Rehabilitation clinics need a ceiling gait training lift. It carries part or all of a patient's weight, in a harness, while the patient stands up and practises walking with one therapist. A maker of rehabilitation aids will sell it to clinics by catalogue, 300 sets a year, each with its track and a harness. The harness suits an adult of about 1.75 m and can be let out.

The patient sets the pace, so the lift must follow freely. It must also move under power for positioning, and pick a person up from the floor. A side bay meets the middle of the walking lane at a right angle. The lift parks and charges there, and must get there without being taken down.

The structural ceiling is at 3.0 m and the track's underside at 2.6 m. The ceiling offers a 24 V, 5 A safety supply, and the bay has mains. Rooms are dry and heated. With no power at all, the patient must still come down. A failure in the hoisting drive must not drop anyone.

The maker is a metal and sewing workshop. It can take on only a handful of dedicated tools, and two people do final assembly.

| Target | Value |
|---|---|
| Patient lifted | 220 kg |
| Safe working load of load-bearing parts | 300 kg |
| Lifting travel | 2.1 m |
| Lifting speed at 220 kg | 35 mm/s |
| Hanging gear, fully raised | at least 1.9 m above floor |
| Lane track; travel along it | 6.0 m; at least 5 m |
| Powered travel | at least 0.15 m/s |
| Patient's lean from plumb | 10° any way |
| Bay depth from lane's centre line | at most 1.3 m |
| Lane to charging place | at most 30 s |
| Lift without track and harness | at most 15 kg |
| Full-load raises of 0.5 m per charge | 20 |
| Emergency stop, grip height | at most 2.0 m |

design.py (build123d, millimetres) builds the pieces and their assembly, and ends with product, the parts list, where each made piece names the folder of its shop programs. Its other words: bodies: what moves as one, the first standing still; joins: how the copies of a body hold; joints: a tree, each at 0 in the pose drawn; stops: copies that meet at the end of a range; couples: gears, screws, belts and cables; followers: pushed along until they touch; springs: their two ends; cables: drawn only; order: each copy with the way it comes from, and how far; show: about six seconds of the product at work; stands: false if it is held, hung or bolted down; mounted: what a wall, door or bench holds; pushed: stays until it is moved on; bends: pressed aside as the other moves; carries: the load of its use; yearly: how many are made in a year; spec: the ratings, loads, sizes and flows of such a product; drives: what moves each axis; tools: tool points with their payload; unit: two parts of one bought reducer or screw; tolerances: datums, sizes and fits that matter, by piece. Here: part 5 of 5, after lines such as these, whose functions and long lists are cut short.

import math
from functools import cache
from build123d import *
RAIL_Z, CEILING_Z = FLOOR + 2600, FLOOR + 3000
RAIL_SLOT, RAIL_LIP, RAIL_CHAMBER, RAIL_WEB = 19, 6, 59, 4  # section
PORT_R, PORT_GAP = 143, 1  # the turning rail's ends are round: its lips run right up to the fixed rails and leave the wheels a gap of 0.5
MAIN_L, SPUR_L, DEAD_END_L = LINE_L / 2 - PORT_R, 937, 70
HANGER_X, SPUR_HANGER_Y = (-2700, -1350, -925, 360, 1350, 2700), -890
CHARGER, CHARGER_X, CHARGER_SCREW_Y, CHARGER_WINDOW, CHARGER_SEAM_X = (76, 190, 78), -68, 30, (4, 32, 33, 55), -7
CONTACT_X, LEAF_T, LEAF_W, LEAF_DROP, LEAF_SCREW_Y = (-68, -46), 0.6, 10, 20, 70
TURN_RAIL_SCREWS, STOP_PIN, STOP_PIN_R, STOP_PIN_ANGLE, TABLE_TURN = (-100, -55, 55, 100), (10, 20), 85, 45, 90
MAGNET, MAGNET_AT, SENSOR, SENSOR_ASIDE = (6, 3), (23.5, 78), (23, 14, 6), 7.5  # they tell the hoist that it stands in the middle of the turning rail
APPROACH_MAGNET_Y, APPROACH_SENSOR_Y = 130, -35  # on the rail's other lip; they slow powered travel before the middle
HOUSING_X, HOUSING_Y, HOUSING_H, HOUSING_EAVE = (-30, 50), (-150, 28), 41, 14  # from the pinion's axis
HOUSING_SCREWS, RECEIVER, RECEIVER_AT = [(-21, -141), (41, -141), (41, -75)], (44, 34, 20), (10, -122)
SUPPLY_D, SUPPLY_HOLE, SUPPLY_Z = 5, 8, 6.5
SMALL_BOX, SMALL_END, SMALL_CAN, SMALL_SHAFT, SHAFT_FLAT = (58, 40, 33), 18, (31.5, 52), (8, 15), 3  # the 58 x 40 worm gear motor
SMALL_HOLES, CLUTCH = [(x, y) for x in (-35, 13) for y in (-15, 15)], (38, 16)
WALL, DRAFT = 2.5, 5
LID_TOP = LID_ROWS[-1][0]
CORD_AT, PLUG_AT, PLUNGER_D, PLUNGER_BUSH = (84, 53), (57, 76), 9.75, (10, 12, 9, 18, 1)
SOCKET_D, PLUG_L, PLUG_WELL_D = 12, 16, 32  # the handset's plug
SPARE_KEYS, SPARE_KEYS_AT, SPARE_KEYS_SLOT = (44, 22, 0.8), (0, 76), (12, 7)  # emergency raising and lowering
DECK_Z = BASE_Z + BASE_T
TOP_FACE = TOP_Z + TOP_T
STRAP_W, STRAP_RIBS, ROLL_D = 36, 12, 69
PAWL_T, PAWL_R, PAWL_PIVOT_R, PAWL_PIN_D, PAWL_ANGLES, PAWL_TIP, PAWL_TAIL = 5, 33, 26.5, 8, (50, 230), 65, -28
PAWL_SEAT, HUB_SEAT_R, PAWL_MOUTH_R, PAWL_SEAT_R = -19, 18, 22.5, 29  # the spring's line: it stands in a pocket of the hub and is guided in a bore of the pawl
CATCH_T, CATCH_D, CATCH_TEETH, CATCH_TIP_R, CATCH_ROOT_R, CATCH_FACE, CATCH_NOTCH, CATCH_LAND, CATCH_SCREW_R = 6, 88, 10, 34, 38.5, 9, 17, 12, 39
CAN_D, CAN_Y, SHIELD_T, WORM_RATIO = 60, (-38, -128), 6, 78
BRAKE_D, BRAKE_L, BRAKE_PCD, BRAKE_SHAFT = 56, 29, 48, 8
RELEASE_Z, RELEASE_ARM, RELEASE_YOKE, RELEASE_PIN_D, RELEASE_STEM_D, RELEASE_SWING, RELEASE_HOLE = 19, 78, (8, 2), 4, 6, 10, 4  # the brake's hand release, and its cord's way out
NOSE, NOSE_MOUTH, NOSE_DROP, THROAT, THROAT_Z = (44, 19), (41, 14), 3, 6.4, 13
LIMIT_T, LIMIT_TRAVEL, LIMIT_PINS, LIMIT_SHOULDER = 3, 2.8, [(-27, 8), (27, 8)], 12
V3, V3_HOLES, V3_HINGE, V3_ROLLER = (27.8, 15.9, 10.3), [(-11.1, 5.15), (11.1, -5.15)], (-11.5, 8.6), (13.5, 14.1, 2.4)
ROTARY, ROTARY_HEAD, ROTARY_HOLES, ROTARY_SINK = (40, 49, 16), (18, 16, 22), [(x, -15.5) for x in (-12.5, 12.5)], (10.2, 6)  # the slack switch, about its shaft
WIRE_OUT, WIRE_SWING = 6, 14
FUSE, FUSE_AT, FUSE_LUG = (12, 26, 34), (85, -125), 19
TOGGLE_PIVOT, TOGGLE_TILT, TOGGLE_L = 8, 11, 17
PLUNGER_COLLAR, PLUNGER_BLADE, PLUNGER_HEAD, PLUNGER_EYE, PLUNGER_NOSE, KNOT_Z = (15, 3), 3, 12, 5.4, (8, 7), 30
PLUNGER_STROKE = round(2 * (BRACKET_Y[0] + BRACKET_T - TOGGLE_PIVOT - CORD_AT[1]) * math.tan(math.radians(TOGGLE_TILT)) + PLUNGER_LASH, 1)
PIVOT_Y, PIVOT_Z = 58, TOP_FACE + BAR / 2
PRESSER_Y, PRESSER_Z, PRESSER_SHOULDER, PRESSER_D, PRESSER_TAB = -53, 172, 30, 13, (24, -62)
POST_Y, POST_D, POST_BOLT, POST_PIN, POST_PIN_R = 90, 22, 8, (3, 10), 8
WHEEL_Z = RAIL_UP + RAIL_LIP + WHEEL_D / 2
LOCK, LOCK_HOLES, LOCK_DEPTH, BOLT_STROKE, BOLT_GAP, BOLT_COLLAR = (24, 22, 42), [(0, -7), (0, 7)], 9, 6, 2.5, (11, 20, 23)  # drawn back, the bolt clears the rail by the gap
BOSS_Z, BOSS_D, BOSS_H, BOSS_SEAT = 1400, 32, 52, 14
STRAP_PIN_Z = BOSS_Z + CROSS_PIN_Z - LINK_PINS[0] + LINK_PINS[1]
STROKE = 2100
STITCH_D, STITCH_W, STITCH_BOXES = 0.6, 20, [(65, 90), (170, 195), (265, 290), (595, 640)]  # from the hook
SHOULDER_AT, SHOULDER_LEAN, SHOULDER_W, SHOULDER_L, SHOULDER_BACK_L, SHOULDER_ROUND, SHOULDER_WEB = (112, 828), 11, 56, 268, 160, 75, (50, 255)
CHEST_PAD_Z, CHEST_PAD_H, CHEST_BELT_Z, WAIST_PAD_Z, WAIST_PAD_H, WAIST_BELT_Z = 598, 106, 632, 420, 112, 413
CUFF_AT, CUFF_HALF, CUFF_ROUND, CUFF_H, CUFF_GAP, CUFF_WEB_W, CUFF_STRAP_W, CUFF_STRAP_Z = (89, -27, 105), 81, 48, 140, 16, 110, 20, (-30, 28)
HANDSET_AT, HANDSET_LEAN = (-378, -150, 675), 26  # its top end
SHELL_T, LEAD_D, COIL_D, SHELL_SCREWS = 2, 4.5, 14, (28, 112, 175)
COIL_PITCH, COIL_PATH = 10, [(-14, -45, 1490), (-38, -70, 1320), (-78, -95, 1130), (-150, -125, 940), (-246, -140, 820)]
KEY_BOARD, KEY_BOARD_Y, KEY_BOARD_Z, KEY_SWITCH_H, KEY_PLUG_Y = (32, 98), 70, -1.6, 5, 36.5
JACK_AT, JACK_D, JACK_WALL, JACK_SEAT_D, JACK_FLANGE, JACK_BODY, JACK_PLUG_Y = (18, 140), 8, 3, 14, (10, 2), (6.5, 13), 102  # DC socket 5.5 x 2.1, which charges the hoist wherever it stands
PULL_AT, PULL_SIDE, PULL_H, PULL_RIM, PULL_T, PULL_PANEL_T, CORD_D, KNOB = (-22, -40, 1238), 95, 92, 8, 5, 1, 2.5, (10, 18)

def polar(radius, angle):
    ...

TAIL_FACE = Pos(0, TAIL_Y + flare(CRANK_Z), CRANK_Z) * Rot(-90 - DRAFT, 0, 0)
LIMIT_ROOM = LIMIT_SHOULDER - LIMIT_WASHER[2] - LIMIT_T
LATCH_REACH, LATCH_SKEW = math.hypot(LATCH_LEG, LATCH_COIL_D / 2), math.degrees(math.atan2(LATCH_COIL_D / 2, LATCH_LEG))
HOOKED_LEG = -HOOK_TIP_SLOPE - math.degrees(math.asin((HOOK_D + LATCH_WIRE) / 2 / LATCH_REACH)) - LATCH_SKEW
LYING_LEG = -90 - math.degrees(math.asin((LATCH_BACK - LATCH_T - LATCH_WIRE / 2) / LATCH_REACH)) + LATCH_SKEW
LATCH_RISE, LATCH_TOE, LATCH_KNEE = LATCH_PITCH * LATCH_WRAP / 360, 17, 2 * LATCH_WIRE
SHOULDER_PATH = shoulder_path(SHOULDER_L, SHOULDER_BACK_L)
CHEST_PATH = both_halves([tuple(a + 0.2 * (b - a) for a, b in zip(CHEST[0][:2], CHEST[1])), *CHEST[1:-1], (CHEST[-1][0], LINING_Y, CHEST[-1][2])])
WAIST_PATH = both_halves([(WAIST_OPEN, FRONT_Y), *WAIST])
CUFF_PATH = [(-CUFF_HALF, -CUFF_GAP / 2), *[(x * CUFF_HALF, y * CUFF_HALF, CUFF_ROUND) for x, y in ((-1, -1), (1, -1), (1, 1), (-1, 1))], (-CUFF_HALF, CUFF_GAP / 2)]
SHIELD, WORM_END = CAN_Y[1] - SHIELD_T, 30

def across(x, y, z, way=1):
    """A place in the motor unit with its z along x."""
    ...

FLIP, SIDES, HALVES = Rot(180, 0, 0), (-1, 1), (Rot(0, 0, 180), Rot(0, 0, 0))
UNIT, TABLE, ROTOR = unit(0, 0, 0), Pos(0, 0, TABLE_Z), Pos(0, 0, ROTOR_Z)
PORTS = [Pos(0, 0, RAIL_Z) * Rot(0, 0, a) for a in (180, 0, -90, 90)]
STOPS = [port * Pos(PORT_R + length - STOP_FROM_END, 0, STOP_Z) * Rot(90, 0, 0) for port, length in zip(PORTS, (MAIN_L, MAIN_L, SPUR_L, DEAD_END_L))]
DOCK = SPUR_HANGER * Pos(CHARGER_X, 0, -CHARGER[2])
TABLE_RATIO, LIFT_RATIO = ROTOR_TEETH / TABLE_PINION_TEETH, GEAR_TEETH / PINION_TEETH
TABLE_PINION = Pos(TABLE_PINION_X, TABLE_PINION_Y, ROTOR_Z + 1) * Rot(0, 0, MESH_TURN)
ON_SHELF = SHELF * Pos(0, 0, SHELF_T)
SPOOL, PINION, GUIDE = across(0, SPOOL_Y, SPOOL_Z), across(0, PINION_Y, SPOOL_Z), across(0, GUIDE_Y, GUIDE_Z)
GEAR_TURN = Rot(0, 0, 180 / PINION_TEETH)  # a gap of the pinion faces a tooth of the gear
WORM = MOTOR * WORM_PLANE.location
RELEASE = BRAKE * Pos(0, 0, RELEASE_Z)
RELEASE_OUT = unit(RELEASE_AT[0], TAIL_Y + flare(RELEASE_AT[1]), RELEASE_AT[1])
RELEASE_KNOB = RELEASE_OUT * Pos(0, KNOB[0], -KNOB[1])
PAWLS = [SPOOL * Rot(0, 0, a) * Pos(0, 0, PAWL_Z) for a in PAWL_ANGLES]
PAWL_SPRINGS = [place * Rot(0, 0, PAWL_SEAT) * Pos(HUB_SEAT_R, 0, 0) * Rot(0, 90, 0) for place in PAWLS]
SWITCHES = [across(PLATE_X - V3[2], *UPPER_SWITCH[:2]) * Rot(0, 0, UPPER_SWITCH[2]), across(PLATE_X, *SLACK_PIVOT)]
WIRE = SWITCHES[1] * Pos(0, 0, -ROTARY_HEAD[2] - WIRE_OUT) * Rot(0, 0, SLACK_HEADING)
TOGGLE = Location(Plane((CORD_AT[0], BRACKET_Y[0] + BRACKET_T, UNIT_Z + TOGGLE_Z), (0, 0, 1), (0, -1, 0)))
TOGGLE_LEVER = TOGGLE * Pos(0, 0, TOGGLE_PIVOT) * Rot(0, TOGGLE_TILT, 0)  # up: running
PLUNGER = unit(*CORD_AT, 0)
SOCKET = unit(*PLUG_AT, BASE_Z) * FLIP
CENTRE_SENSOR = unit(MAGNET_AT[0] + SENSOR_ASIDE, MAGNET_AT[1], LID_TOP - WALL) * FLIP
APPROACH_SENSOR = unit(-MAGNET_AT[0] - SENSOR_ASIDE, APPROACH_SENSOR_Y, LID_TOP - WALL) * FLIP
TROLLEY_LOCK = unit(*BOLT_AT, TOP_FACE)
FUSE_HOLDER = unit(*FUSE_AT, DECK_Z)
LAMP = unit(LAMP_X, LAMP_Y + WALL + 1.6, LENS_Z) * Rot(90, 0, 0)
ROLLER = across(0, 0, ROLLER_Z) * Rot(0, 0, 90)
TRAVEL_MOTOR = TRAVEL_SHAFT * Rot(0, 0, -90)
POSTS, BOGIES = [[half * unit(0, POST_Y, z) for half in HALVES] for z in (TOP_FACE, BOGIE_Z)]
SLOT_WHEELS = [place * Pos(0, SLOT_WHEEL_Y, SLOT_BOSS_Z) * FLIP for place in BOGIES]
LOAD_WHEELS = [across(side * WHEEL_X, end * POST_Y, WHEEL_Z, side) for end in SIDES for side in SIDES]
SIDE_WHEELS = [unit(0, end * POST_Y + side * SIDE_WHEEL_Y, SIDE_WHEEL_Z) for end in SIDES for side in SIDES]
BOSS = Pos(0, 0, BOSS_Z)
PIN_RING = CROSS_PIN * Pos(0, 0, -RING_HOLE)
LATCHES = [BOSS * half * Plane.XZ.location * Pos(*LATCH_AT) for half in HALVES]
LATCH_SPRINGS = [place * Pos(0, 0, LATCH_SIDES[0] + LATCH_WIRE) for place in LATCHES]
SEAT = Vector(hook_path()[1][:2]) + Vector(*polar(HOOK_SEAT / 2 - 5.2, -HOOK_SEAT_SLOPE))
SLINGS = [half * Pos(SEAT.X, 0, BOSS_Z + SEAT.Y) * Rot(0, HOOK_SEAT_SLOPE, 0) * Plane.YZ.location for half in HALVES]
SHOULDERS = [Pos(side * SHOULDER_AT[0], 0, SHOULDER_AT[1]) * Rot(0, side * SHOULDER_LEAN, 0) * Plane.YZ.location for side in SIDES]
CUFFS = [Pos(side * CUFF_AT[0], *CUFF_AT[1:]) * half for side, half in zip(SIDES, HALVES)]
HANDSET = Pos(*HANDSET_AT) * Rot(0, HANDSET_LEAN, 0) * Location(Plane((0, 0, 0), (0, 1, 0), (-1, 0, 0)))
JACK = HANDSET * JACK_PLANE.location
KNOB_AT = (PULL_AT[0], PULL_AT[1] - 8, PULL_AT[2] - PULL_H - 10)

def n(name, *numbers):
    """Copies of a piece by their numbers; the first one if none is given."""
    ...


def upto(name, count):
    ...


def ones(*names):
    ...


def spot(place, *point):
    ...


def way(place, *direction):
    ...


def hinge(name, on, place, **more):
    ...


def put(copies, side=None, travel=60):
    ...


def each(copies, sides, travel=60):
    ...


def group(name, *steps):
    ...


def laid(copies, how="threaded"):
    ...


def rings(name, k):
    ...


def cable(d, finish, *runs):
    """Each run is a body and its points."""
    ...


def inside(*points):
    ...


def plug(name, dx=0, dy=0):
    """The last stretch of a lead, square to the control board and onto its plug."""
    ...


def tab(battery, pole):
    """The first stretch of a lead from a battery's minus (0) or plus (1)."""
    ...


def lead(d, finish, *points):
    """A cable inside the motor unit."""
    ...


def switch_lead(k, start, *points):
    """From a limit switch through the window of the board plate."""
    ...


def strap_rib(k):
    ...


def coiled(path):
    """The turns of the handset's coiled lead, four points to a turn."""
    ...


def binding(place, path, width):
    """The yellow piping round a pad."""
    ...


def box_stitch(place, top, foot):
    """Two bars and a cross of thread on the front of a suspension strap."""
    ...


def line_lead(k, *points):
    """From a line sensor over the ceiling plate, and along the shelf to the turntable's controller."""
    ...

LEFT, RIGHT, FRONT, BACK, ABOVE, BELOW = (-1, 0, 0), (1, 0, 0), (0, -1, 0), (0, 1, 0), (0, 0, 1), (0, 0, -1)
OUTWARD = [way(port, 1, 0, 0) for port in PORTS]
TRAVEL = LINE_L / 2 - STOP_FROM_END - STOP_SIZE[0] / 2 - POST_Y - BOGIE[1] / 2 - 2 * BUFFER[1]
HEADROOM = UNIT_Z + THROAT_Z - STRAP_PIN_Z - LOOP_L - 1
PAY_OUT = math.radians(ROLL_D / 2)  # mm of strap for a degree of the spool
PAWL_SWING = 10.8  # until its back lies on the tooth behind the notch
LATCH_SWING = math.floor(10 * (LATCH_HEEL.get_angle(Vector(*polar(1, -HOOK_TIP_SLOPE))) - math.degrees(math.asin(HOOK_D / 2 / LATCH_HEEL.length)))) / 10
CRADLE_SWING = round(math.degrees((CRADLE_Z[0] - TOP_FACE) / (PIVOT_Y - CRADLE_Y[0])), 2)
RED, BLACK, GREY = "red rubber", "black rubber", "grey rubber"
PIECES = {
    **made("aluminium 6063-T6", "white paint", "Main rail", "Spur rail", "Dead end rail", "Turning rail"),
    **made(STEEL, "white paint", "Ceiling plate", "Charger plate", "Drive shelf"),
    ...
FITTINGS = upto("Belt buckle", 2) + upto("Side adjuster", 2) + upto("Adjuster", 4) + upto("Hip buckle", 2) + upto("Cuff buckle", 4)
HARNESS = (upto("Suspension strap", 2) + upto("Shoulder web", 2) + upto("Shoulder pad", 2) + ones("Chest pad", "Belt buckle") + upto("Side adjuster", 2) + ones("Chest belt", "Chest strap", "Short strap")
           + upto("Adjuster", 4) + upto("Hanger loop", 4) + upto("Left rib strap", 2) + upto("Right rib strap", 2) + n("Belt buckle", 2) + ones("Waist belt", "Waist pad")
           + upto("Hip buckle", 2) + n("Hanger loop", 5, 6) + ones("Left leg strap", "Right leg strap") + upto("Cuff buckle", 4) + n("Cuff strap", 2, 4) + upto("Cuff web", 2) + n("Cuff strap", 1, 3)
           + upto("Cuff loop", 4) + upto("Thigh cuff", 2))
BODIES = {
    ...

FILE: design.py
    "travel": ones("Board plate", "Motor plate", "Spool axle", "Catch ring", "Pinion bearing outer ring", "Shaft bearing outer ring", "Lift motor", "Brake", "Guide axle",
                   "Limit switch", "Wire switch", "Loom bush", "Base plate", "Control board", "Switch bracket", "Emergency switch", "Switch nut", "Plunger bush",
                   "Handset socket", "Socket nut", "Handset plug", "Top plate", "Cradle spring", "Spring screw", "Lid", "Centre sensor", "Body cover", "Bottom cover",
                   "Lens", "Lamp", "Fuse holder", "Fuse screw", "Spring nut", "Emergency keys", "Approach sensor", "Trolley lock", "Lowering crank", "Release knob")
    + [copy for name in ("Spool needle cage", "Axle ring", "Spool circlip", "Needle cage", "Guide circlip", "Switch screw", "Limit nut", "Wire switch screw",
                         "Limit spring", "Limit washer", "Limit screw", "Battery", "Battery strap", "Bracket screw", "Pivot bar screw", "Pivot screw", "Post", "Post bolt",
                         "Bogie", "Buffer", "Wheel axle", "Slot bearing inner ring", "Slot screw", "Charging stud", "Stud nut", "Lock screw", "Crank clip") for copy in upto(name, 2)]
    + [copy for name in ("Spacer bar", "Motor screw", "Brake screw", "Battery pad") for copy in upto(name, 3)]
    + [copy for name in ("Spacer screw", "Cover nut", "Strap nut", "Base screw", "Strap screw", "Board foot", "Board screw", "Post pin",
                         "Wheel circlip", "Guide screw", "Lid screw", "Cover screw") for copy in upto(name, 4)]
    + upto("Top screw", 6) + upto("Catch bolt", CATCH_TEETH) + upto("Wheel sleeve", 8) + upto("Wheel bearing inner ring", 8),
    **{f"slot wheel {k}": n("Slot bearing outer ring", k) for k in (1, 2)},
    **{f"load wheel {k}": n("Load wheel", k) + n("Wheel bearing outer ring", k) for k in (1, 2, 3, 4)},
    **{f"guide wheel {k}": n("Guide wheel", k) + n("Guide tyre", k) + n("Wheel bearing outer ring", k + 4) for k in (1, 2, 3, 4)},
    "cradle": ones("Cradle", "Cradle cheek", "Roller bush", "Travel motor") + upto("Travel motor screw", 4),
    "drive roller": ones("Roller hub", "Roller tyre", "Roller pin", "Roller set screw", "Travel motor shaft"),
    "spool": ones("Spool", "Spool gear", "Anchor bolt", "Lifting strap") + upto("Gear screw", 6) + upto("Pawl pin", 2) + upto("Pawl spring", 2) + upto("Spool needle cup", 2),
    **{f"pawl {k}": n("Pawl", k) for k in (1, 2)},
    "pinion": ones("Pinion shaft", "Pinion key", "Lift worm wheel", "Pinion bearing inner ring", "Shaft bearing inner ring"),
    "armature": ones("Lift armature", "Brake disc"),
    "brake release": ones("Brake lever"),
    "lock": ones("Lock bolt"),
    "guide roller": ones("Guide roller") + upto("Needle cup", 2),
    "limit plate": ones("Limit plate"),
    "upper switch": ones("Switch lever"), "slack switch": ones("Switch wire"),
    "emergency switch": ones("Emergency lever"),
    "stop plunger": ones("Stop plunger"),
    "lift": ones("Strap loop"),
    "swing": ones("Connector", "Strap pin", "Cross bolt", "Cross nut", "Swivel pin", "Swivel shaft washer") + upto("Strap circlip", 2),
    "safety ring": ones("Safety ring"),
    "swivel": ones("Boss", "Swivel housing washer") + upto("Arm", 2) + upto("Hook", 2) + upto("Latch pin", 2) + upto("Latch spring", 2),
    **{f"latch {k}": n("Latch", k) for k in (1, 2)},
    "harness": HARNESS,
    "handset": ones("Handset front", "Handset back", "Handset hook", "Keypad", "Key board", "Lead sleeve", "Charging socket", "Jack nut") + upto("Handset screw", 3),
    "pull": ones("Emergency pull", "Pull panel", "Cord knob"),
}

# Bar tacks go through all layers: at the waist through loop, rib strap and belt, at the cuffs through leg strap, cuff strap and web.
SEWN = [("Suspension strap", "Shoulder web", (1, 1), (2, 2)), ("Chest belt", "Shoulder web", (1, 1), (1, 2)), ("Hanger loop", "Chest belt", (3, 1), (4, 1)),
        ("Chest strap", "Shoulder web", (1, 1)), ("Short strap", "Shoulder web", (1, 2)), ("Hanger loop", "Chest strap", (1, 1)), ("Hanger loop", "Short strap", (2, 1)),
        ("Left rib strap", "Waist belt", (1, 1), (2, 1)), ("Right rib strap", "Waist belt", (1, 1), (2, 1)), ("Hanger loop", "Left rib strap", (5, 1)), ("Hanger loop", "Right rib strap", (6, 1)),
        ("Left leg strap", "Cuff strap", (1, 2)), ("Right leg strap", "Cuff strap", (1, 4)), *[(name, "Cuff web", (1, 1), (2, 1), (3, 2), (4, 2)) for name in ("Cuff strap", "Cuff loop")],
        ("Shoulder pad", "Shoulder web", (1, 1), (2, 2)), ("Chest pad", "Chest belt", (1, 1)), ("Waist pad", "Waist belt", (1, 1)), ("Thigh cuff", "Cuff web", (1, 1), (2, 2))]
EYES = [("Hanger loop", "Adjuster", (1, 1), (2, 2), (3, 3), (4, 4)), ("Hanger loop", "Hip buckle", (5, 1), (6, 2)),  # sewn shut through the steel frame
        ("Chest strap", "Side adjuster", (1, 1)), ("Short strap", "Side adjuster", (1, 2)), ("Short strap", "Belt buckle", (1, 1)), ("Waist belt", "Belt buckle", (1, 2)),
        ("Cuff loop", "Cuff buckle", (1, 1), (2, 2), (3, 3), (4, 4))]
REEVED = [("Left rib strap", "Adjuster", (1, 1), (2, 3)), ("Right rib strap", "Adjuster", (1, 2), (2, 4)),  # wound round the rung of a ladder lock, where they can be set
          ("Left leg strap", "Hip buckle", (1, 1)), ("Right leg strap", "Hip buckle", (1, 2)), ("Chest belt", "Side adjuster", (1, 1), (1, 2)), ("Chest strap", "Belt buckle", (1, 1)),
          ("Cuff strap", "Cuff buckle", (1, 1), (2, 2), (3, 3), (4, 4))]
JOINS = [  # all screws in metal go in with threadlocker
    *[[f"{a}-{i}", f"{b}-{k}", how] for table, how in ((SEWN, "sew"), (EYES, "linked"), (REEVED, "tie")) for a, b, *pairs in table for i, k in pairs],
    *[[f"Arm-{k}", other, "weld"] for k in (1, 2) for other in ("Boss-1", f"Hook-{k}")],  # TIG fillets on both sides
    *[[f"Wheel bearing outer ring-{k + 4 * j}", f"{name}-{k}", "snap"] for j, name in enumerate(("Load wheel", "Guide wheel")) for k in (1, 2, 3, 4)],
    *[[f"{a}-{k}", f"{b}-{k}", "press"] for a, b in (("Wheel axle", "Bogie"), ("Latch pin", "Hook")) for k in (1, 2)],  # spring pins are sold oversize
    *[[f"{name}-{k}", "Base plate-1", "press"] for name in ("Cover nut", "Strap nut") for k in (1, 2, 3, 4)],
    *[[f"{name}-{k}", f"{seat}-1", "press"] for name, seat in (("Spool needle cup", "Spool"), ("Pawl pin", "Spool"), ("Needle cup", "Guide roller")) for k in (1, 2)],
    *[[f"Stop pin-{k}", f"{seat}-1", "press"] for k, seat in enumerate(("Rotor gear", "Ceiling plate", "Ceiling plate"), 1)],
    *[[f"Post pin-{k}", f"Post-{(k + 1) // 2}", "press"] for k in (1, 2, 3, 4)],
    *[[*ones(a, b), "press"] for a, b in (("Spool axle", "Motor plate"), ("Pinion bearing outer ring", "Motor plate"), ("Pinion bearing inner ring", "Pinion shaft"),
                                         ("Shaft bearing inner ring", "Pinion shaft"), ("Pinion shaft", "Lift worm wheel"), ("Pinion bush", "Ceiling plate"),
                                         ("Roller bush", "Cradle cheek"), ("Roller pin", "Roller hub"), ("Plunger bush", "Base plate"), ("Flag pin", "Rotor gear"))],
    [*ones("Handset plug", "Handset socket"), "press"],  # its latch is not drawn
    [*ones("Loom bush", "Board plate"), "press"], [*ones("Supply bush", "Drive housing"), "press"],  # both have barbs that are not drawn
    *[[clip, other, "snap"] for clip in upto("Crank clip", 2) for other in ones("Body cover", "Lowering crank")],
    *[[magnet, "Turning rail-1", "glue"] for magnet in upto("Approach magnet", 2)],
    *[[*ones(a, b), "glue"] for a, b in (("Roller tyre", "Roller hub"), ("Lens", "Bottom cover"), ("Lamp", "Bottom cover"), ("Table receiver", "Drive shelf"),
                                        ("Handset hook", "Handset back"), ("Emergency keys", "Bottom cover"), ("Centre sensor", "Lid"), ("Approach sensor", "Lid"),
                                        ("Centre magnet", "Turning rail"), ("Pull panel", "Emergency pull"))],
    *[[f"Battery pad-{k}", seat, "glue"] for k, seat in enumerate(upto("Battery strap", 2) + ones("Base plate"), 1)],
    [*ones("Cradle cheek", "Cradle"), "weld"], [*ones("Lifting strap", "Spool"), "linked"],
]

JOINTS = [
    hinge("turntable", "track", ROTOR, range=[0, TABLE_TURN]),  # one quarter turn, so that the hoist always comes to the dock the same way round
    hinge("table pinion", "track", TABLE_PINION),
    # The trolley is carried by the turntable only while it stands in the turning rail. At 90 degrees it runs on into the long rail, at 0 into the spur and to the dock
    {"name": "travel", "type": "slide", "on": "turntable", "moves": "travel", "at": spot(UNIT, 0, 0, WHEEL_Z), "axis": list(FRONT), "range": [-TRAVEL, TRAVEL], "after": {"turntable": TABLE_TURN}},
    {"name": "lock", "type": "slide", "on": "travel", "moves": "lock", "at": spot(TROLLEY_LOCK, 0, 0, LOCK[2]), "axis": list(ABOVE), "range": [0, BOLT_STROKE]},
    *[hinge(f"load wheel {k}", "travel", place) for k, place in enumerate(LOAD_WHEELS, 1)],
    *[hinge(f"guide wheel {k}", "travel", place) for k, place in enumerate(SIDE_WHEELS, 1)],
    *[hinge(f"slot wheel {k}", "travel", place) for k, place in enumerate(SLOT_WHEELS, 1)],
    hinge("cradle", "travel", across(0, PIVOT_Y, PIVOT_Z), range=[0, CRADLE_SWING]),
    hinge("drive roller", "cradle", ROLLER),
    # The roll is taken at one radius. It shrinks from 36 to 24 over the stroke, so the spool makes 11 turns; the last 4 mm, which lift the limit plate, lie beyond the range
    hinge("spool", "travel", SPOOL, range=[round(-HEADROOM / PAY_OUT), round((STROKE - HEADROOM) / PAY_OUT)]),
    hinge("pinion", "travel", PINION), hinge("armature", "travel", WORM), hinge("guide roller", "travel", GUIDE),
    hinge("brake release", "travel", RELEASE * Rot(-90, 0, 0), range=[0, RELEASE_SWING], holds_by=ones("Brake lever", "Brake")),
    *[hinge(f"pawl {k}", "spool", place * Pos(PAWL_PIVOT_R, 0, 0) * FLIP, range=[0, PAWL_SWING]) for k, place in enumerate(PAWLS, 1)],
    {"name": "limit plate", "type": "slide", "on": "travel", "moves": "limit plate", "at": spot(UNIT, 0, 0, DECK_Z), "axis": list(ABOVE), "range": [0, LIMIT_TRAVEL]},
    # Each switch has its own return spring.
    hinge("upper switch", "travel", SWITCHES[0] * Pos(*V3_HINGE, V3[2] / 2) * FLIP, range=[0, 6.8], holds_by="load"),
    hinge("slack switch", "travel", WIRE, range=[0, WIRE_SWING], holds_by="load"),
    {"name": "stop plunger", "type": "slide", "on": "travel", "moves": "stop plunger", "at": spot(PLUNGER, 0, 0, DECK_Z), "axis": list(BELOW), "range": [0, PLUNGER_STROKE],
     "holds_by": ones("Emergency lever", "Emergency switch")},  # the switch's detents hold it at run and at off
    hinge("emergency switch", "travel", TOGGLE_LEVER * Rot(90, 0, 0), range=[0, 2 * TOGGLE_TILT], holds_by=ones("Emergency lever", "Emergency switch")),
    {"name": "lift", "type": "cord", "on": "travel", "moves": "lift", "at": spot(UNIT, 0, 0, THROAT_Z), "axis": list(BELOW), "range": [-HEADROOM, STROKE - HEADROOM]},
    {"name": "swing", "type": "ball", "on": "lift", "moves": "swing", "at": [0, 0, STRAP_PIN_Z], "axis": list(ABOVE), "range": [-10, 10], "slack": True},
    hinge("safety ring", "swing", PIN_RING * Rot(90, 0, 0), slack=True),
    hinge("swivel", "swing", BOSS * Pos(0, 0, BOSS_SEAT)),
    *[hinge(f"latch {k}", "swivel", place, range=[0, LATCH_SWING]) for k, place in enumerate(LATCHES, 1)],
    hinge("harness", "swivel", BOSS * Pos(0, 0, SEAT.Y), type="ball", slack=True),  # each suspension strap sways on its own hook, and the harness is soft
    *[{"name": name, "type": "ball", "on": "travel", "moves": name, "at": list(at), "axis": list(ABOVE), "slack": True, **more}
      for name, at, more in (("handset", HANDSET_AT, {"holds_by": "hand"}), ("pull", spot(Pos(*PULL_AT), 0, 0, -11), {}))],
]

ORDER = [
    group("gearmotor", put(ones("Lift motor", "Lift worm wheel", "Lift armature")), put(ones("Brake", "Brake disc", "Brake lever"), FRONT), put(upto("Brake screw", 3), FRONT)),
    group("board side", put(ones("Board plate")), put(ones("Loom bush"), RIGHT), put(ones("Limit switch", "Switch lever"), LEFT), put(upto("Switch screw", 2), RIGHT), put(upto("Limit nut", 2), LEFT),
          put(ones("Wire switch", "Switch wire"), LEFT), put(upto("Wire switch screw", 2), LEFT)),
    *[group(f"pawl {k}", put(n("Pawl", k)), put(n("Pawl spring", k), way(place, 0, 0, -1), 20)) for k, place in enumerate(PAWL_SPRINGS, 1)],
    # Each pawl's spring is squeezed into its bore until it drops into the hub's pocket.
    group("spool", put(ones("Spool")), *[put(n("Spool needle cup", k) + n("Spool needle cage", k), side) for k, side in ((1, LEFT), (2, RIGHT))], put(ones("Spool gear"), LEFT),
          put(upto("Gear screw", 6), LEFT), *each(["@pawl 1", "@pawl 2"], (LEFT, LEFT)), put(upto("Pawl pin", 2), LEFT)),
    group("pinion", put(ones("Pinion shaft")), put(rings("Pinion bearing", 1), LEFT), put(rings("Shaft bearing", 1), RIGHT), put(ones("Pinion key"), way(PINION * GEAR_TURN, 1, 0, 0))),
    group("guide", put(ones("Guide roller")), *[put(n("Needle cup", k) + n("Needle cage", k), side) for k, side in ((1, LEFT), (2, RIGHT))]),
    *[group(f"battery strap {k}", put(n("Battery strap", k)), put(n("Battery pad", k), BELOW, 100)) for k in (1, 2)],
    group("base", put(ones("Base plate")), put(upto("Cover nut", 4) + ones("Plunger bush"), ABOVE), put(upto("Strap nut", 4) + ones("Handset socket"), BELOW), put(ones("Socket nut"), ABOVE),
          put(ones("Limit plate"), ABOVE), put(upto("Limit spring", 2), ABOVE), put(upto("Limit washer", 2), ABOVE), put(upto("Limit screw", 2), ABOVE), put(n("Battery pad", 3), BACK, 20),
          *each(upto("Battery", 2) + ["@battery strap 1", "@battery strap 2"], [ABOVE] * 4, 100), put(upto("Strap screw", 4), ABOVE), put(ones("Fuse holder"), ABOVE), put(ones("Fuse screw"), ABOVE)),
    group("roller", put(ones("Roller hub")), put(ones("Roller tyre"), LEFT)),
    group("travel drive", put(ones("Cradle")), put(ones("Cradle cheek"), BACK), put(ones("Roller bush"), RIGHT, 20), put(n("Spacer bar", 3), BACK), *each(upto("Pivot screw", 2), (LEFT, RIGHT)),
          put(ones("Travel motor", "Travel motor shaft"), RIGHT), put(upto("Travel motor screw", 4), LEFT, 20), {"put": ["@roller"], "path": [[-14, 0, 0], [0, 0, 70]]}, put(ones("Roller set screw"), ABOVE), put(ones("Roller pin"), LEFT)),
    *[group(f"wheel {k + 4 * j}", put(n(name, k)), put(rings("Wheel bearing", k + 4 * j), way(place, 0, 0, 1)), *laid(n("Guide tyre", k)[:j], "opened"))
      for j, (name, places) in enumerate((("Load wheel", LOAD_WHEELS), ("Guide wheel", SIDE_WHEELS))) for k, place in enumerate(places, 1)],

    *[group(f"bogie {b}", put(n("Bogie", b)), put(n("Wheel axle", b), way(BOGIES[b - 1], *LEFT)), put(n("Buffer", b), side), put(rings("Slot bearing", b), BELOW), put(n("Slot screw", b), BELOW),
            *[put(copies, way_in) for k, way_in in ((2 * b - 1, LEFT), (2 * b, RIGHT)) for copies in (n("Wheel sleeve", k), [f"@wheel {k}"], n("Wheel circlip", k))],
            *[put(copies, ABOVE) for k in (2 * b - 1, 2 * b) for copies in (n("Wheel sleeve", k + 4), [f"@wheel {k + 4}"], n("Guide screw", k))]) for b, side in ((1, FRONT), (2, BACK))],
    group("lid", put(ones("Lid")), put(upto("Charging stud", 2), ABOVE), put(upto("Stud nut", 2) + ones("Centre sensor", "Approach sensor"), BELOW)),
    *[group(f"post {k}", put(n("Post", k)), *each(n("Post pin", 2 * k - 1, 2 * k), (BELOW, ABOVE))) for k in (1, 2)],
    group("trolley", put(ones("Top plate")), put(ones("Cradle spring"), ABOVE), put(["@travel drive"], ABOVE), put(upto("Pivot bar screw", 2), BELOW),
          put(ones("Spring screw"), ABOVE), put(ones("Spring nut"), BELOW), *each(["@post 1", "@post 2"], (ABOVE, ABOVE)), put(ones("Trolley lock", "Lock bolt"), ABOVE), put(upto("Lock screw", 2), BELOW),
          put(["@lid"], ABOVE, 80), put(upto("Lid screw", 4), ABOVE), put(["@bogie 1"], ABOVE), put(["@bogie 2"], ABOVE), put(upto("Post bolt", 2), BELOW, 80)),
    group("bottom", put(ones("Bottom cover")), put(ones("Lens"), FRONT), put(ones("Lamp"), BACK, 20), put(ones("Emergency keys"), BELOW)),
    group("hoist", put(ones("Motor plate")), put(["@pinion"], RIGHT), put(ones("Catch ring"), RIGHT), put(upto("Catch bolt", CATCH_TEETH), LEFT),
          put(n("Spacer bar", 1, 2), RIGHT), put(n("Spacer screw", 1, 2), LEFT), put(["@gearmotor"], LEFT), put(upto("Motor screw", 3), RIGHT),
          put(n("Axle ring", 1), RIGHT, 100), {"put": ["@spool"], "path": [[7, 0, 0], [0, -5, 0], [90, 0, 0]]}, put(ones("Spool axle"), RIGHT, 100), put(n("Axle ring", 2), RIGHT),
          put(ones("Guide axle"), RIGHT), put(["@guide"], RIGHT, 100), put(["@board side"], RIGHT), put(n("Spacer screw", 3, 4), RIGHT),
          put(n("Spool circlip", 1) + n("Guide circlip", 1), LEFT, 8), put(n("Spool circlip", 2) + n("Guide circlip", 2), RIGHT),
          put(upto("Board foot", 4), RIGHT), put(ones("Control board"), RIGHT), put(upto("Board screw", 4), RIGHT), put(ones("Switch bracket"), RIGHT), put(upto("Bracket screw", 2), RIGHT),
          put(ones("Emergency switch", "Emergency lever"), BACK), put(ones("Switch nut"), FRONT, 30), put(ones("Stop plunger"), FRONT, 30), put(["@base"], BELOW, 100), put(upto("Base screw", 4), BELOW),
          *laid(ones("Lifting strap"), "wound"), put(ones("Anchor bolt"), RIGHT, 100),  # the strap's plain loop goes up through the limit plate, as it does when the strap is changed
          put(["@trolley"], ABOVE), put(n("Top screw", 1, 2, 3), LEFT), put(n("Top screw", 4, 5, 6), RIGHT),
          put(ones("Body cover"), BELOW, 160), put(["@bottom"], BELOW), put(upto("Cover screw", 4), BELOW), put(ones("Handset plug"), BELOW),
          *[put(copies, way(TAIL_FACE, 0, 0, 1), 30) for copies in (upto("Crank clip", 2), ones("Lowering crank"), ones("Release knob"))]),
    group("shelf", put(ones("Drive shelf")), put(ones("Table receiver"), ABOVE)),
    group("rotor", put(ones("Rotor gear")), put(ones("Stop pin", "Flag pin"), ABOVE)),
    group("turning rail", put(ones("Turning rail")), put(ones("Centre magnet") + upto("Approach magnet", 2), BELOW)),
    *[group(f"end stop {k}", put(n("End stop", k)), put(n("Stop buffer", k), way(stop, -1, 0, 0))) for k, stop in enumerate(STOPS, 1)],
    group("charger", put(ones("Charger")), put(upto("Dock leaf", 2), BELOW), put(upto("Leaf screw", 2), BELOW), put(ones("Charger plate"), ABOVE), put(upto("Charger screw", 2), ABOVE)),
    group("bar", put(ones("Boss")), *each(upto("Arm", 2), (LEFT, RIGHT)), *each(upto("Hook", 2), (LEFT, RIGHT)),
          *[step for k, place in enumerate(LATCHES, 1) for step in (
              put(n("Latch spring", k), way(place, 0, 0, -1)), {"put": n("Latch", k), "path": [way(place, 0, -12, 0), way(place, 0, 0, 40)]}, put(n("Latch pin", k), way(place, 0, 0, 1)))],
          put(ones("Swivel shaft washer", "Swivel housing washer"), BELOW), put(ones("Swivel pin"), BELOW, 80)),
    group("connector", put(ones("Connector")), put(ones("Strap loop"), ABOVE), put(ones("Strap pin"), LEFT), *each(upto("Strap circlip", 2), (LEFT, RIGHT))),
    group("handset back", put(ones("Handset back")), put(ones("Key board"), way(HANDSET, 0, 0, 1))),
    group("charging socket", put(ones("Charging socket")), put(ones("Jack nut"), way(JACK, 0, 0, -1), 20)),
    group("handset", put(ones("Handset front")), *[put(copies, way(HANDSET, 0, 0, -1), 30) for copies in (ones("Keypad", "Lead sleeve"), ["@charging socket"], ["@handset back"], upto("Handset screw", 3), ones("Handset hook"))]),
    put(ones("Ceiling plate")), put(ones("Pinion bush"), ABOVE), put(n("Stop pin", 2, 3), BELOW), put(upto("Shelf leg", 4), ABOVE), put(["@shelf"], ABOVE),
    put(ones("Table motor", "Table motor shaft"), ABOVE), put(upto("Table motor screw", 4), BELOW), put(ones("Drive housing"), ABOVE), put(upto("Housing screw", 3), BELOW), put(ones("Supply bush"), RIGHT),
    put(upto("Line sensor", 2), ABOVE), put(upto("Sensor nut", 2), ABOVE), put(ones("Table pinion"), BELOW), put(ones("Pinion set screw"), way(TABLE_PINION, 1, 0, 0)),
    put(upto("Table rod", 2), ABOVE), put(n("Table nut", 1, 2), ABOVE, 320), put(n("Table nut", 3, 4), BELOW),
    put(ones("Table bearing outer ring", "Table bearing inner ring"), BELOW), put(upto("Table bearing screw", 8), BELOW), put(["@rotor"], BELOW), put(upto("Rotor screw", 6), BELOW),
    put(["@turning rail"], BELOW), put(ones("Roof strip"), FRONT, 300), put(upto("Rail screw", 4) + upto("Long rail screw", 2), BELOW, 90),
    put(upto("Guard sleeve", 6), BELOW), put(upto("Guard", 2), BELOW), put(upto("Guard screw", 6), BELOW, 80),
    put(upto("Skirt panel", 4), BELOW, 90), put(upto("Skirt screw", 8), BELOW), put(upto("Saddle", 4), BELOW, 120),
    *[step for k, (rail, out, clamps) in enumerate(zip(n("Main rail", 1, 2) + ones("Spur rail", "Dead end rail"), OUTWARD, ((7, 6, 5), (8, 9, 10), (11,), ())), 1) for step in (
        put([rail], BELOW, 120), *each(n("Clamp nut", k, *clamps), [out] * 4, MAIN_L))],
    put(upto("Tie bolt", 2) + upto("Hanger saddle", 6), ABOVE), put(["@charger"], ABOVE, 120), put(upto("Side brace", 7), ABOVE), put(upto("Hanger rod", 9), ABOVE), put(upto("Hanger nut", 9), ABOVE, 320),
    put(["@hoist"], FRONT, PORT_R + SPUR_L + 200),
    *[step for k, (stop, out) in enumerate(zip(STOPS, OUTWARD), 1) for step in (
        put([f"@end stop {k}"], out, 80), put(n("Stop bolt", k), way(stop, 0, 0, 1), 80), put(n("Stop nut", k), way(stop, 0, 0, -1), 30))],
    put(["@connector"], BELOW), put(["@bar"], BELOW), put(ones("Cross bolt"), LEFT), put(ones("Cross nut"), RIGHT), *laid(ones("Safety ring"), "opened"),
    # The harness is sewn complete on the bench, and its two eyes are hung in past the latches
    *[put([copy], FRONT, 20) if copy in FITTINGS else laid([copy])[0] for copy in HARNESS],
    put(["@handset"], FRONT), put(ones("Emergency pull"), FRONT), put(ones("Pull panel"), BACK, 20), put(ones("Cord knob"), BELOW),
]

# Supply rails
#   24 V battery: two 12 V 2.9 Ah in series through the 25 A fuse, 2.5 mm2 leads to plug "battery"; 13 A while it lifts the rated load, 18 A at most.
#   24 V coils: through a 1.5 A fuse and the emergency switch (3 cores to "stop"), 0.9 A. Main relay, lift relays, brake, clutch and lock hang on it
#   and on nothing else: pulling the cord drops them all, the brake falls in, and the lift relays short the motor, whose worm locks itself.
#   Held right down, the switch works main relay, down relay, brake and a transistor of its own, without the controller.
#   24 V drives: behind the main relay, with a clamp diode.  5 V sensors and radio: a regulator behind the main relay, 40 mA.
#   5 V logic: a regulator behind the emergency switch, 20 mA. At rest the hoist takes 0.2 mA, and none with the cord pulled.
#   29.7 V charge: the dock's leaves and two studs on the lid to "charge", or anywhere on the track the handset's socket; a fuse and a diode, 0.6 A.
#   24 V turntable: 5 A from the installation's safety supply to the radio controller in the drive housing.
# Loads and inputs
#   Lift motor: two 16 A change-over relays, a 3 milliohm transistor and a shunt, 2 x 2.5 mm2 to "motor". Its Hall sensor and thermal switch: 4 cores to "sense".
#   By the pulses the controller holds 35 mm/s and stops with two turns of strap left. By the shunt's amplifier, 0.1 V an ampere, it cuts off at 1.4 times the rated load at any radius of the roll.
#   Brake: low-side switch, 0.5 A, 2 cores to "brake". Upper and slack switches: 2 cores each to "limits", in series with the coils of the up and the down relay.
#   Travel motor: 3.5 A bridge, 2 x 0.75 mm2 to "travel", a Micro-Fit plug of 7 A; its clutch, 0.25 A, 2 cores to the same plug. The clutch is fed only while a travel or turn key is held;
#   otherwise the trolley runs free and follows the walker at any pace.
#   Approach and centre sensors: 2 cores each to "approach" and "centre", 0.5 mA through a resistor. The first slows powered travel to 50 mm/s, the second shoots the lock's bolt.
#   Lock: two low-side switches, 0.5 A in pulses, and its end switch, 5 cores to "lock". The radio is fed through that switch and the centre sensor's transistor in series,
#   so the table turns only with the trolley bolted in its middle; the controller reads each of the two, and refuses to turn if one has stayed shut.
#   A travel key draws the bolt, and the travel motor runs, only while the table reports that it is in line.
#   Handset: 8 cores through the socket to "handset". Emergency keys: 3 cores to "spare keys", in parallel with the handset's up and down. Lamp: 2 cores to "lamp".
#   Turntable motor: 2 x 0.75 mm2 from the radio controller, which stops when the signal does, or by the current when the rotor's pin meets a stop pin.
#   Line sensors: 3 cores each to that controller. It reports the table in line when the motor has stalled with the flag pin under one of them.
CABLES = [
    lead(3.6, BLACK, *tab(0, 0), *inside((74, -140, 44), (72, -122, 70), (78, -96, 96), (86, -66, 101)), *plug("battery", -3.6)),
    lead(3.6, RED, *tab(0, 1), *inside((85, -134, 70), (85, -131, 58)), spot(FUSE_HOLDER, 0, -6, FUSE[2])),
    lead(3.6, RED, spot(FUSE_HOLDER, 0, 6, FUSE[2]), *inside((85, -117, 58), (92, -100, 60), (94, -88, 42), (82, -83, 29)), *tab(1, 0)[::-1]),
    lead(3.6, RED, *tab(1, 1), *inside((86, -76, 86), (90, -56, 94)), *plug("battery", 3.6)),
    *[lead(3.6, finish, spot(WORM, CAN_D / 2, s * 3, CAN_Y[1] + 12), *inside((-71 + 2 * s, -47, 98 + s), (-58, -76, 109 + 3 * s), (-56, -108, 112 + 3 * s), (-42, -124, 114 + 3 * s), (46, -124, 114 + 3 * s),
                                                                          (90, -94, 104 + 3 * s), (98, -58 + 3 * s, 76), (93, -43 + 3.6 * s, 40)), *plug("motor", 3.6 * s)) for s, finish in zip(SIDES, (BLACK, RED))],
    *[lead(3, GREY, spot(WORM, d / 2, 0, z), *inside(*rise, (-48, -130, 126 + 2 * s), (48, -130, 126 + 2 * s), (76, -92, 122 + 2 * s), (86, -48 + 6 * s, 116 + 2 * s)), *plug(name))
      for name, s, d, z, rise in (("brake", -1, BRAKE_D, SHIELD - 27, [(-73, -92, 96), (-66, -114, 116)]), ("sense", 1, CAN_D, CAN_Y[1] + 40, [(-71, -20, 102), (-58, -56, 120), (-57, -108, 127)]))],
    *[cable(2, finish, ("cradle", spot(TRAVEL_MOTOR, SMALL_END - SMALL_BOX[0] - SMALL_CAN[1] - 8, s * 10.4, -SMALL_BOX[2] / 2), *inside((58 - s, 107, 166 - 6 * s))),
            ("travel", *inside((66 - 2 * s, 106, 146), (74 - 2 * s, 70, 128), (82 - 2 * s, 24, 116)), *plug("travel", 1.5 * s, -2))) for s, finish in zip(SIDES, (BLACK, RED))],
    cable(2.4, GREY, ("cradle", *[spot(TRAVEL_MOTOR, -CLUTCH[0] / 2 - out, 0, -SMALL_BOX[2] - CLUTCH[1] / 2) for out in (0, 8)]), ("travel", *inside((84, 36, 156), (86, 24, 126)), *plug("travel", 0, 1))),
    lead(2.4, GREY, spot(CENTRE_SENSOR, SENSOR[0] / 2, 0, SENSOR[2] / 2), *inside((54, MAGNET_AT[1], 191), (72, 76, 186), (84, 66, 164), (88, 36, 122)), *plug("centre")),
    lead(2.4, GREY, spot(APPROACH_SENSOR, -SENSOR[0] / 2, 0, SENSOR[2] / 2), *inside((-50, APPROACH_SENSOR_Y, 190), (-58, -46, 182), (-48, -64, 173), (-26, -72, 168), (0, -73, 168), (40, -71, 168), (80, -48, 148),
                                                                                     (101, -30, 100), (96, -21, 44)), *plug("approach")),
    lead(3.6, GREY, *[spot(TROLLEY_LOCK, -LOCK[0] / 2 - out, 0, LOCK[2] / 2) for out in (0, 6)], *inside((-56, 92, 162), (-54, 112, 150), (-36, 122, 144), (44, 122, 144), (74, 112, 134),
                                                                                                       (97, 70, 110), (99, 20, 70), (92, -3, 36)), *plug("lock")),
    cable(CORD_D, "#b3262e fabric", ("brake release", *[spot(RELEASE, RELEASE_ARM, 0, side * RELEASE_STEM_D) for side in (1, -1)]),
          ("travel", *[spot(RELEASE_OUT, 0, y, 0) for y in (-20, -WALL, 1)], *[spot(RELEASE_KNOB, 0, 0, z) for z in (8, 0, -KNOB[1])])),
    switch_lead(0, (-V3[0] / 2 - 8, 0, V3[2] / 2), (30, 62, 37)),
    switch_lead(1, (0, -ROTARY_HEAD[1] / 2 - ROTARY[1], -ROTARY[2] / 2), (28, -49, 46), (29, -40, 40), (30, -29, 43), (31, -14, 50), (30, 16, 50)),
    lead(2.4, GREY, *inside((*SPARE_KEYS_AT, 0), (*SPARE_KEYS_AT, 4), (14, 68, 7.5), (56, 22, 7.5), (72, 10, 12), (78, 14, 24)), *plug("spare keys")),
    lead(4, GREY, spot(TOGGLE, 0, 0, -28), *inside((84, 112, 68), (82, 104, 88), (86, 56, 86)), *plug("stop")),
    lead(LEAD_D, GREY, spot(SOCKET, 0, 0, -12), *inside((57, 74, 32), (60, 64, 42), (66, 56, 70), (82, 44, 92)), *plug("handset")),
    *[lead(1.4, finish, spot(LAMP, 1.25 * s, 0, -4), *inside((1.25 * s - 14, -206, 52), (s - 10, -198, 90), (10, -180, 124 - s), (56, -132, 134 - s), (80, -70, 130 - s), (86, -26, 120 - s)),
           *plug("lamp", 1.25 * s)) for s, finish in zip(SIDES, (RED, BLACK))],
    *[lead(2, finish, *inside((x, 0, LID_TOP - 10), (x, -4, 177), (x - 2, -40, 163 + s), (-34, -69, 160 + 2 * s), (0, -72, 160 + 2 * s), (40, -69, 160 + 2 * s), (74, -44, 142 + 2 * s), (84, -12, 122)),
           *plug("charge", 1.25 * s)) for x, s, finish in zip(CONTACT_X, SIDES, (BLACK, RED))],
    cable(SUPPLY_D, BLACK, ("track", *[spot(ON_SHELF, x, RECEIVER_AT[1], SUPPLY_Z) for x in (RECEIVER_AT[0] + RECEIVER[0] / 2, HOUSING_X[1] + 2, HOUSING_X[1] + 6)],
                     *[spot(TABLE, *p) for p in ((134, -230, 34), (142, -216, 50), (158, -190, 44), (171, -150, 25), (172, -100, 10), (182, -50, 9), (211, -20, 14), (255, -16, -1), (305, -16, -1))])),
    *[cable(2, finish, ("track", spot(ON_SHELF, RECEIVER_AT[0] + s * 10.4 - 4, RECEIVER_AT[1] + RECEIVER[1] / 2, SMALL_BOX[2] / 2),
                        spot(ON_SHELF, s * 10.4, SMALL_END - SMALL_BOX[0] - SMALL_CAN[1] - 8, SMALL_BOX[2] / 2))) for s, finish in zip(SIDES, (BLACK, RED))],
    line_lead(0, (76, 56, 42), (88, 20, 28)), line_lead(1, (-56, 68, 42), (-10, 60, 18), (50, 40, 14), (84, -10, 20)),
    cable(6, "white rubber", ("track", spot(DOCK, 0, -70, CHARGER[2]), spot(DOCK, 0, -70, CHARGER[2] + 60), (CHARGER_X, SPUR_HANGER_Y - 70, CEILING_Z))),
    *[strap_rib(k) for k in range(STRAP_RIBS)],
    *[binding(place, SHOULDER_PATH, SHOULDER_W) for place in SHOULDERS], *[binding(place, CUFF_PATH, CUFF_H) for place in CUFFS],
    *[run for place in SLINGS for box in STITCH_BOXES for run in box_stitch(place, *box)],
    binding(Pos(0, 0, CHEST_PAD_Z), CHEST_PATH, CHEST_PAD_H), binding(Pos(0, 0, WAIST_PAD_Z), WAIST_PATH, WAIST_PAD_H),
    cable(CORD_D, "#b3262e fabric", ("stop plunger", *[spot(PLUNGER, 0, 0, z) for z in (KNOT_Z - CORD_D, 8, -4)]),
          ("travel", (30, 0, 1625), (-14, -30, 1490), (-22, -40, 1410)), ("pull", spot(Pos(*PULL_AT), 0, 0, -1))),
    cable(CORD_D, "#b3262e fabric", ("pull", spot(Pos(*PULL_AT), 0, -3, -11), spot(Pos(*PULL_AT), 3, -8, -50), *[spot(Pos(*KNOB_AT), 0, 0, z) for z in (12, 0, -KNOB[1])])),
    cable(LEAD_D, GREY, ("travel", spot(SOCKET, 0, 0, PLUG_L), spot(UNIT, *PLUG_AT, -10), (47, 82, 1730), (36, 60, 1672), (18, 15, 1600), *coiled(COIL_PATH), (-275, -142, 798), (-340, -146, 732)),
          ("handset", *[spot(HANDSET, 0, y, 0) for y in (-15, 0, 16)], spot(HANDSET, 8, 26, 5), spot(HANDSET, 4, KEY_PLUG_Y, 1))),
    *[cable(1.2, finish, ("handset", *[spot(JACK, 0, 2 * s, -JACK_BODY[1] - out) for out in (0, 4)], *[spot(HANDSET, *p) for p in ((-8, 128, 2 + 1.5 * s), (-9, 112, 6 + s), (s - 4, JACK_PLUG_Y + 2 - s, 8 + s), (s, JACK_PLUG_Y, 1))]))
      for s, finish in zip(SIDES, (BLACK, RED))],
]

product = {
    "name": "Ceiling gait training lift with turntable",
    "yearly": 300,
    "pieces": PIECES,
    "bodies": BODIES,
    "joins": JOINS,
    "joints": JOINTS,
    "stops": [{"joint": "turntable", "at": 0, "between": n("Stop pin", 1, 2)}, {"joint": "turntable", "at": TABLE_TURN, "between": n("Stop pin", 1, 3)},
              {"joint": "travel", "at": TRAVEL, "between": ["Buffer-1", "Stop buffer-2"]}, {"joint": "travel", "at": -TRAVEL, "between": ["Buffer-2", "Stop buffer-1"]},
              *[{"joint": "lock", "at": at, "between": ones("Lock bolt", "Trolley lock")} for at in (0, BOLT_STROKE)],
              {"joint": "cradle", "at": 0, "between": ones("Roller tyre", "Turning rail")}, {"joint": "cradle", "at": CRADLE_SWING, "between": ones("Cradle", "Top plate")},
              *[{"joint": f"pawl {k}", "at": at, "between": n("Pawl", k) + ones(other)} for k in (1, 2) for at, other in ((0, "Spool gear"), (PAWL_SWING, "Catch ring"))],
              {"joint": "limit plate", "at": 0, "between": ones("Limit plate", "Base plate")}, {"joint": "limit plate", "at": LIMIT_TRAVEL, "between": ones("Limit plate", "Limit washer")},
              {"joint": "stop plunger", "at": 0, "between": ones("Stop plunger", "Switch bracket")}, {"joint": "stop plunger", "at": PLUNGER_STROKE, "between": ones("Stop plunger", "Plunger bush")},
              *[{"joint": f"latch {k}", "at": at, "between": n("Latch", k) + n("Hook", k)} for k in (1, 2) for at in (0, LATCH_SWING)]],
    "couples": [
        {"follows": "table pinion", "drive": "turntable", "ratio": -TABLE_RATIO, "between": ones("Table pinion", "Rotor gear")},
        # Roller and wheels run on whichever rail the trolley is in
        {"follows": "drive roller", "drive": "travel", "friction": True, "between": ones("Roller tyre", "Turning rail")},
        *[{"follows": f"load wheel {k}", "drive": "travel", "friction": True, "between": n("Load wheel", k) + ones("Turning rail")} for k in (1, 2, 3, 4)],
        {"follows": "lift", "drive": "spool", "ratio": PAY_OUT, "drum": "Lifting strap-1"},
        {"follows": "pinion", "drive": "spool", "ratio": -LIFT_RATIO, "between": ones("Pinion shaft", "Spool gear")},
        {"follows": "armature", "drive": "pinion", "ratio": WORM_RATIO, "between": ones("Lift armature", "Lift worm wheel"), "unit": True}],
    "followers": [{"joint": "upper switch", "between": ones("Switch lever", "Limit plate"), "toward": -1},
                  {"joint": "emergency switch", "between": ones("Emergency lever", "Stop plunger"), "pushed": True}],
    "bends": [[f"Dock leaf-{k}", f"Charging stud-{k}"] for k in (1, 2)],  # at the spur's end each stud lifts its leaf by 4 mm, with 2 N
    "springs": [
        {"copy": "Cradle spring-1", "from": ["travel", spot(UNIT, 0, PRESSER_Y, TOP_FACE)], "to": ["cradle", spot(UNIT, 0, PRESSER_Y, PRESSER_Z)]},
        *[{"copy": f"Pawl spring-{k}", "from": ["spool", spot(place)], "to": [f"pawl {k}", spot(place, 0, 0, PAWL_SEAT_R - HUB_SEAT_R)]} for k, place in enumerate(PAWL_SPRINGS, 1)],
        *[{"copy": f"Limit spring-{k}", "from": ["travel", spot(UNIT, *at, DECK_Z + LIMIT_T + LIMIT_ROOM)], "to": ["limit plate", spot(UNIT, *at, DECK_Z + LIMIT_T)]} for k, at in enumerate(LIMIT_PINS, 1)],
        *[{"copy": f"Latch spring-{k}", "from": ["swivel", spot(place, *polar(LATCH_REACH, HOOKED_LEG + LATCH_SKEW), LATCH_TOE - 3)],
           "to": [f"latch {k}", spot(place, *polar(LATCH_REACH, LYING_LEG - LATCH_SKEW), LATCH_RISE)]} for k, place in enumerate(LATCH_SPRINGS, 1)]],
    # Turntable: 3.5 N m x 6.2. Travel: 1 N m on a roller of radius 35. Spool: 20 N m x 4.55 less the gears' loss; the controller limits its peak.
    "drives": [{"joint": "turntable", "by": ones("Table motor", "Table motor shaft"), "rated": 20, "peak": 40, "speed": 9.5},
               {"joint": "travel", "by": ones("Travel motor", "Travel motor shaft"), "rated": 28, "peak": 70, "speed": 220},
               {"joint": "lock", "by": ones("Trolley lock", "Lock bolt"), "rated": 8, "peak": 8, "speed": 200},
               {"joint": "spool", "by": ones("Lift motor", "Lift armature"), "rated": 87, "peak": 110, "speed": round(35 / PAY_OUT), "brake": True}],
    "tools": [{"on": "Boss-1", "at": [0, 0, BOSS_Z + SEAT.Y], "payload_kg": 220}],
    "tolerances": {"together": [["Spool", "Spool gear"]]},  # the spool's holes for the pawls' pins are reamed through the gear's
    "cables": CABLES,
    "order": ORDER,
    "show": [{"move": {"spool": -320}, "seconds": 1.2}, {"move": {"spool": -100}, "seconds": 0.8}, {"move": {"travel": 700}, "seconds": 1.2},
             {"move": {"swivel": 180}, "seconds": 0.8}, {"move": {"travel": 0}, "seconds": 1.2}, {"move": {"lock": BOLT_STROKE}, "seconds": 0.2},
             {"move": {"turntable": TABLE_TURN}, "seconds": 1}, {"move": {"lock": 0}, "seconds": 0.2},
             {"move": {"travel": 900, "swivel": 0}, "seconds": 1.4}],
    "carries": [{"on": upto("Hook", 2), "newtons": 2940}],
    "stands": False,
    "mounted": upto("Hanger rod", 9) + upto("Table rod", 2) + upto("Side brace", 7),  # all on ceiling anchors
    "spec": {"grams": 13000 + 42400 + 1800,
             "volts": 24, "work": [{"drive": "spool", "by": "motor", "out": "lift", "travel": STROKE, "newtons": 2160, "rated": 87000}],
             "loads": [{"on": rail, "newtons": 3070, "way": list(BELOW), "at": spot(port, PORT_R + POST_Y, 0, RAIL_LIP)}  # 300 kg and the hoist, just off the turntable
                       for rail, port in (("Main rail-2", PORTS[1]), ("Spur rail-1", PORTS[2]))]},
}
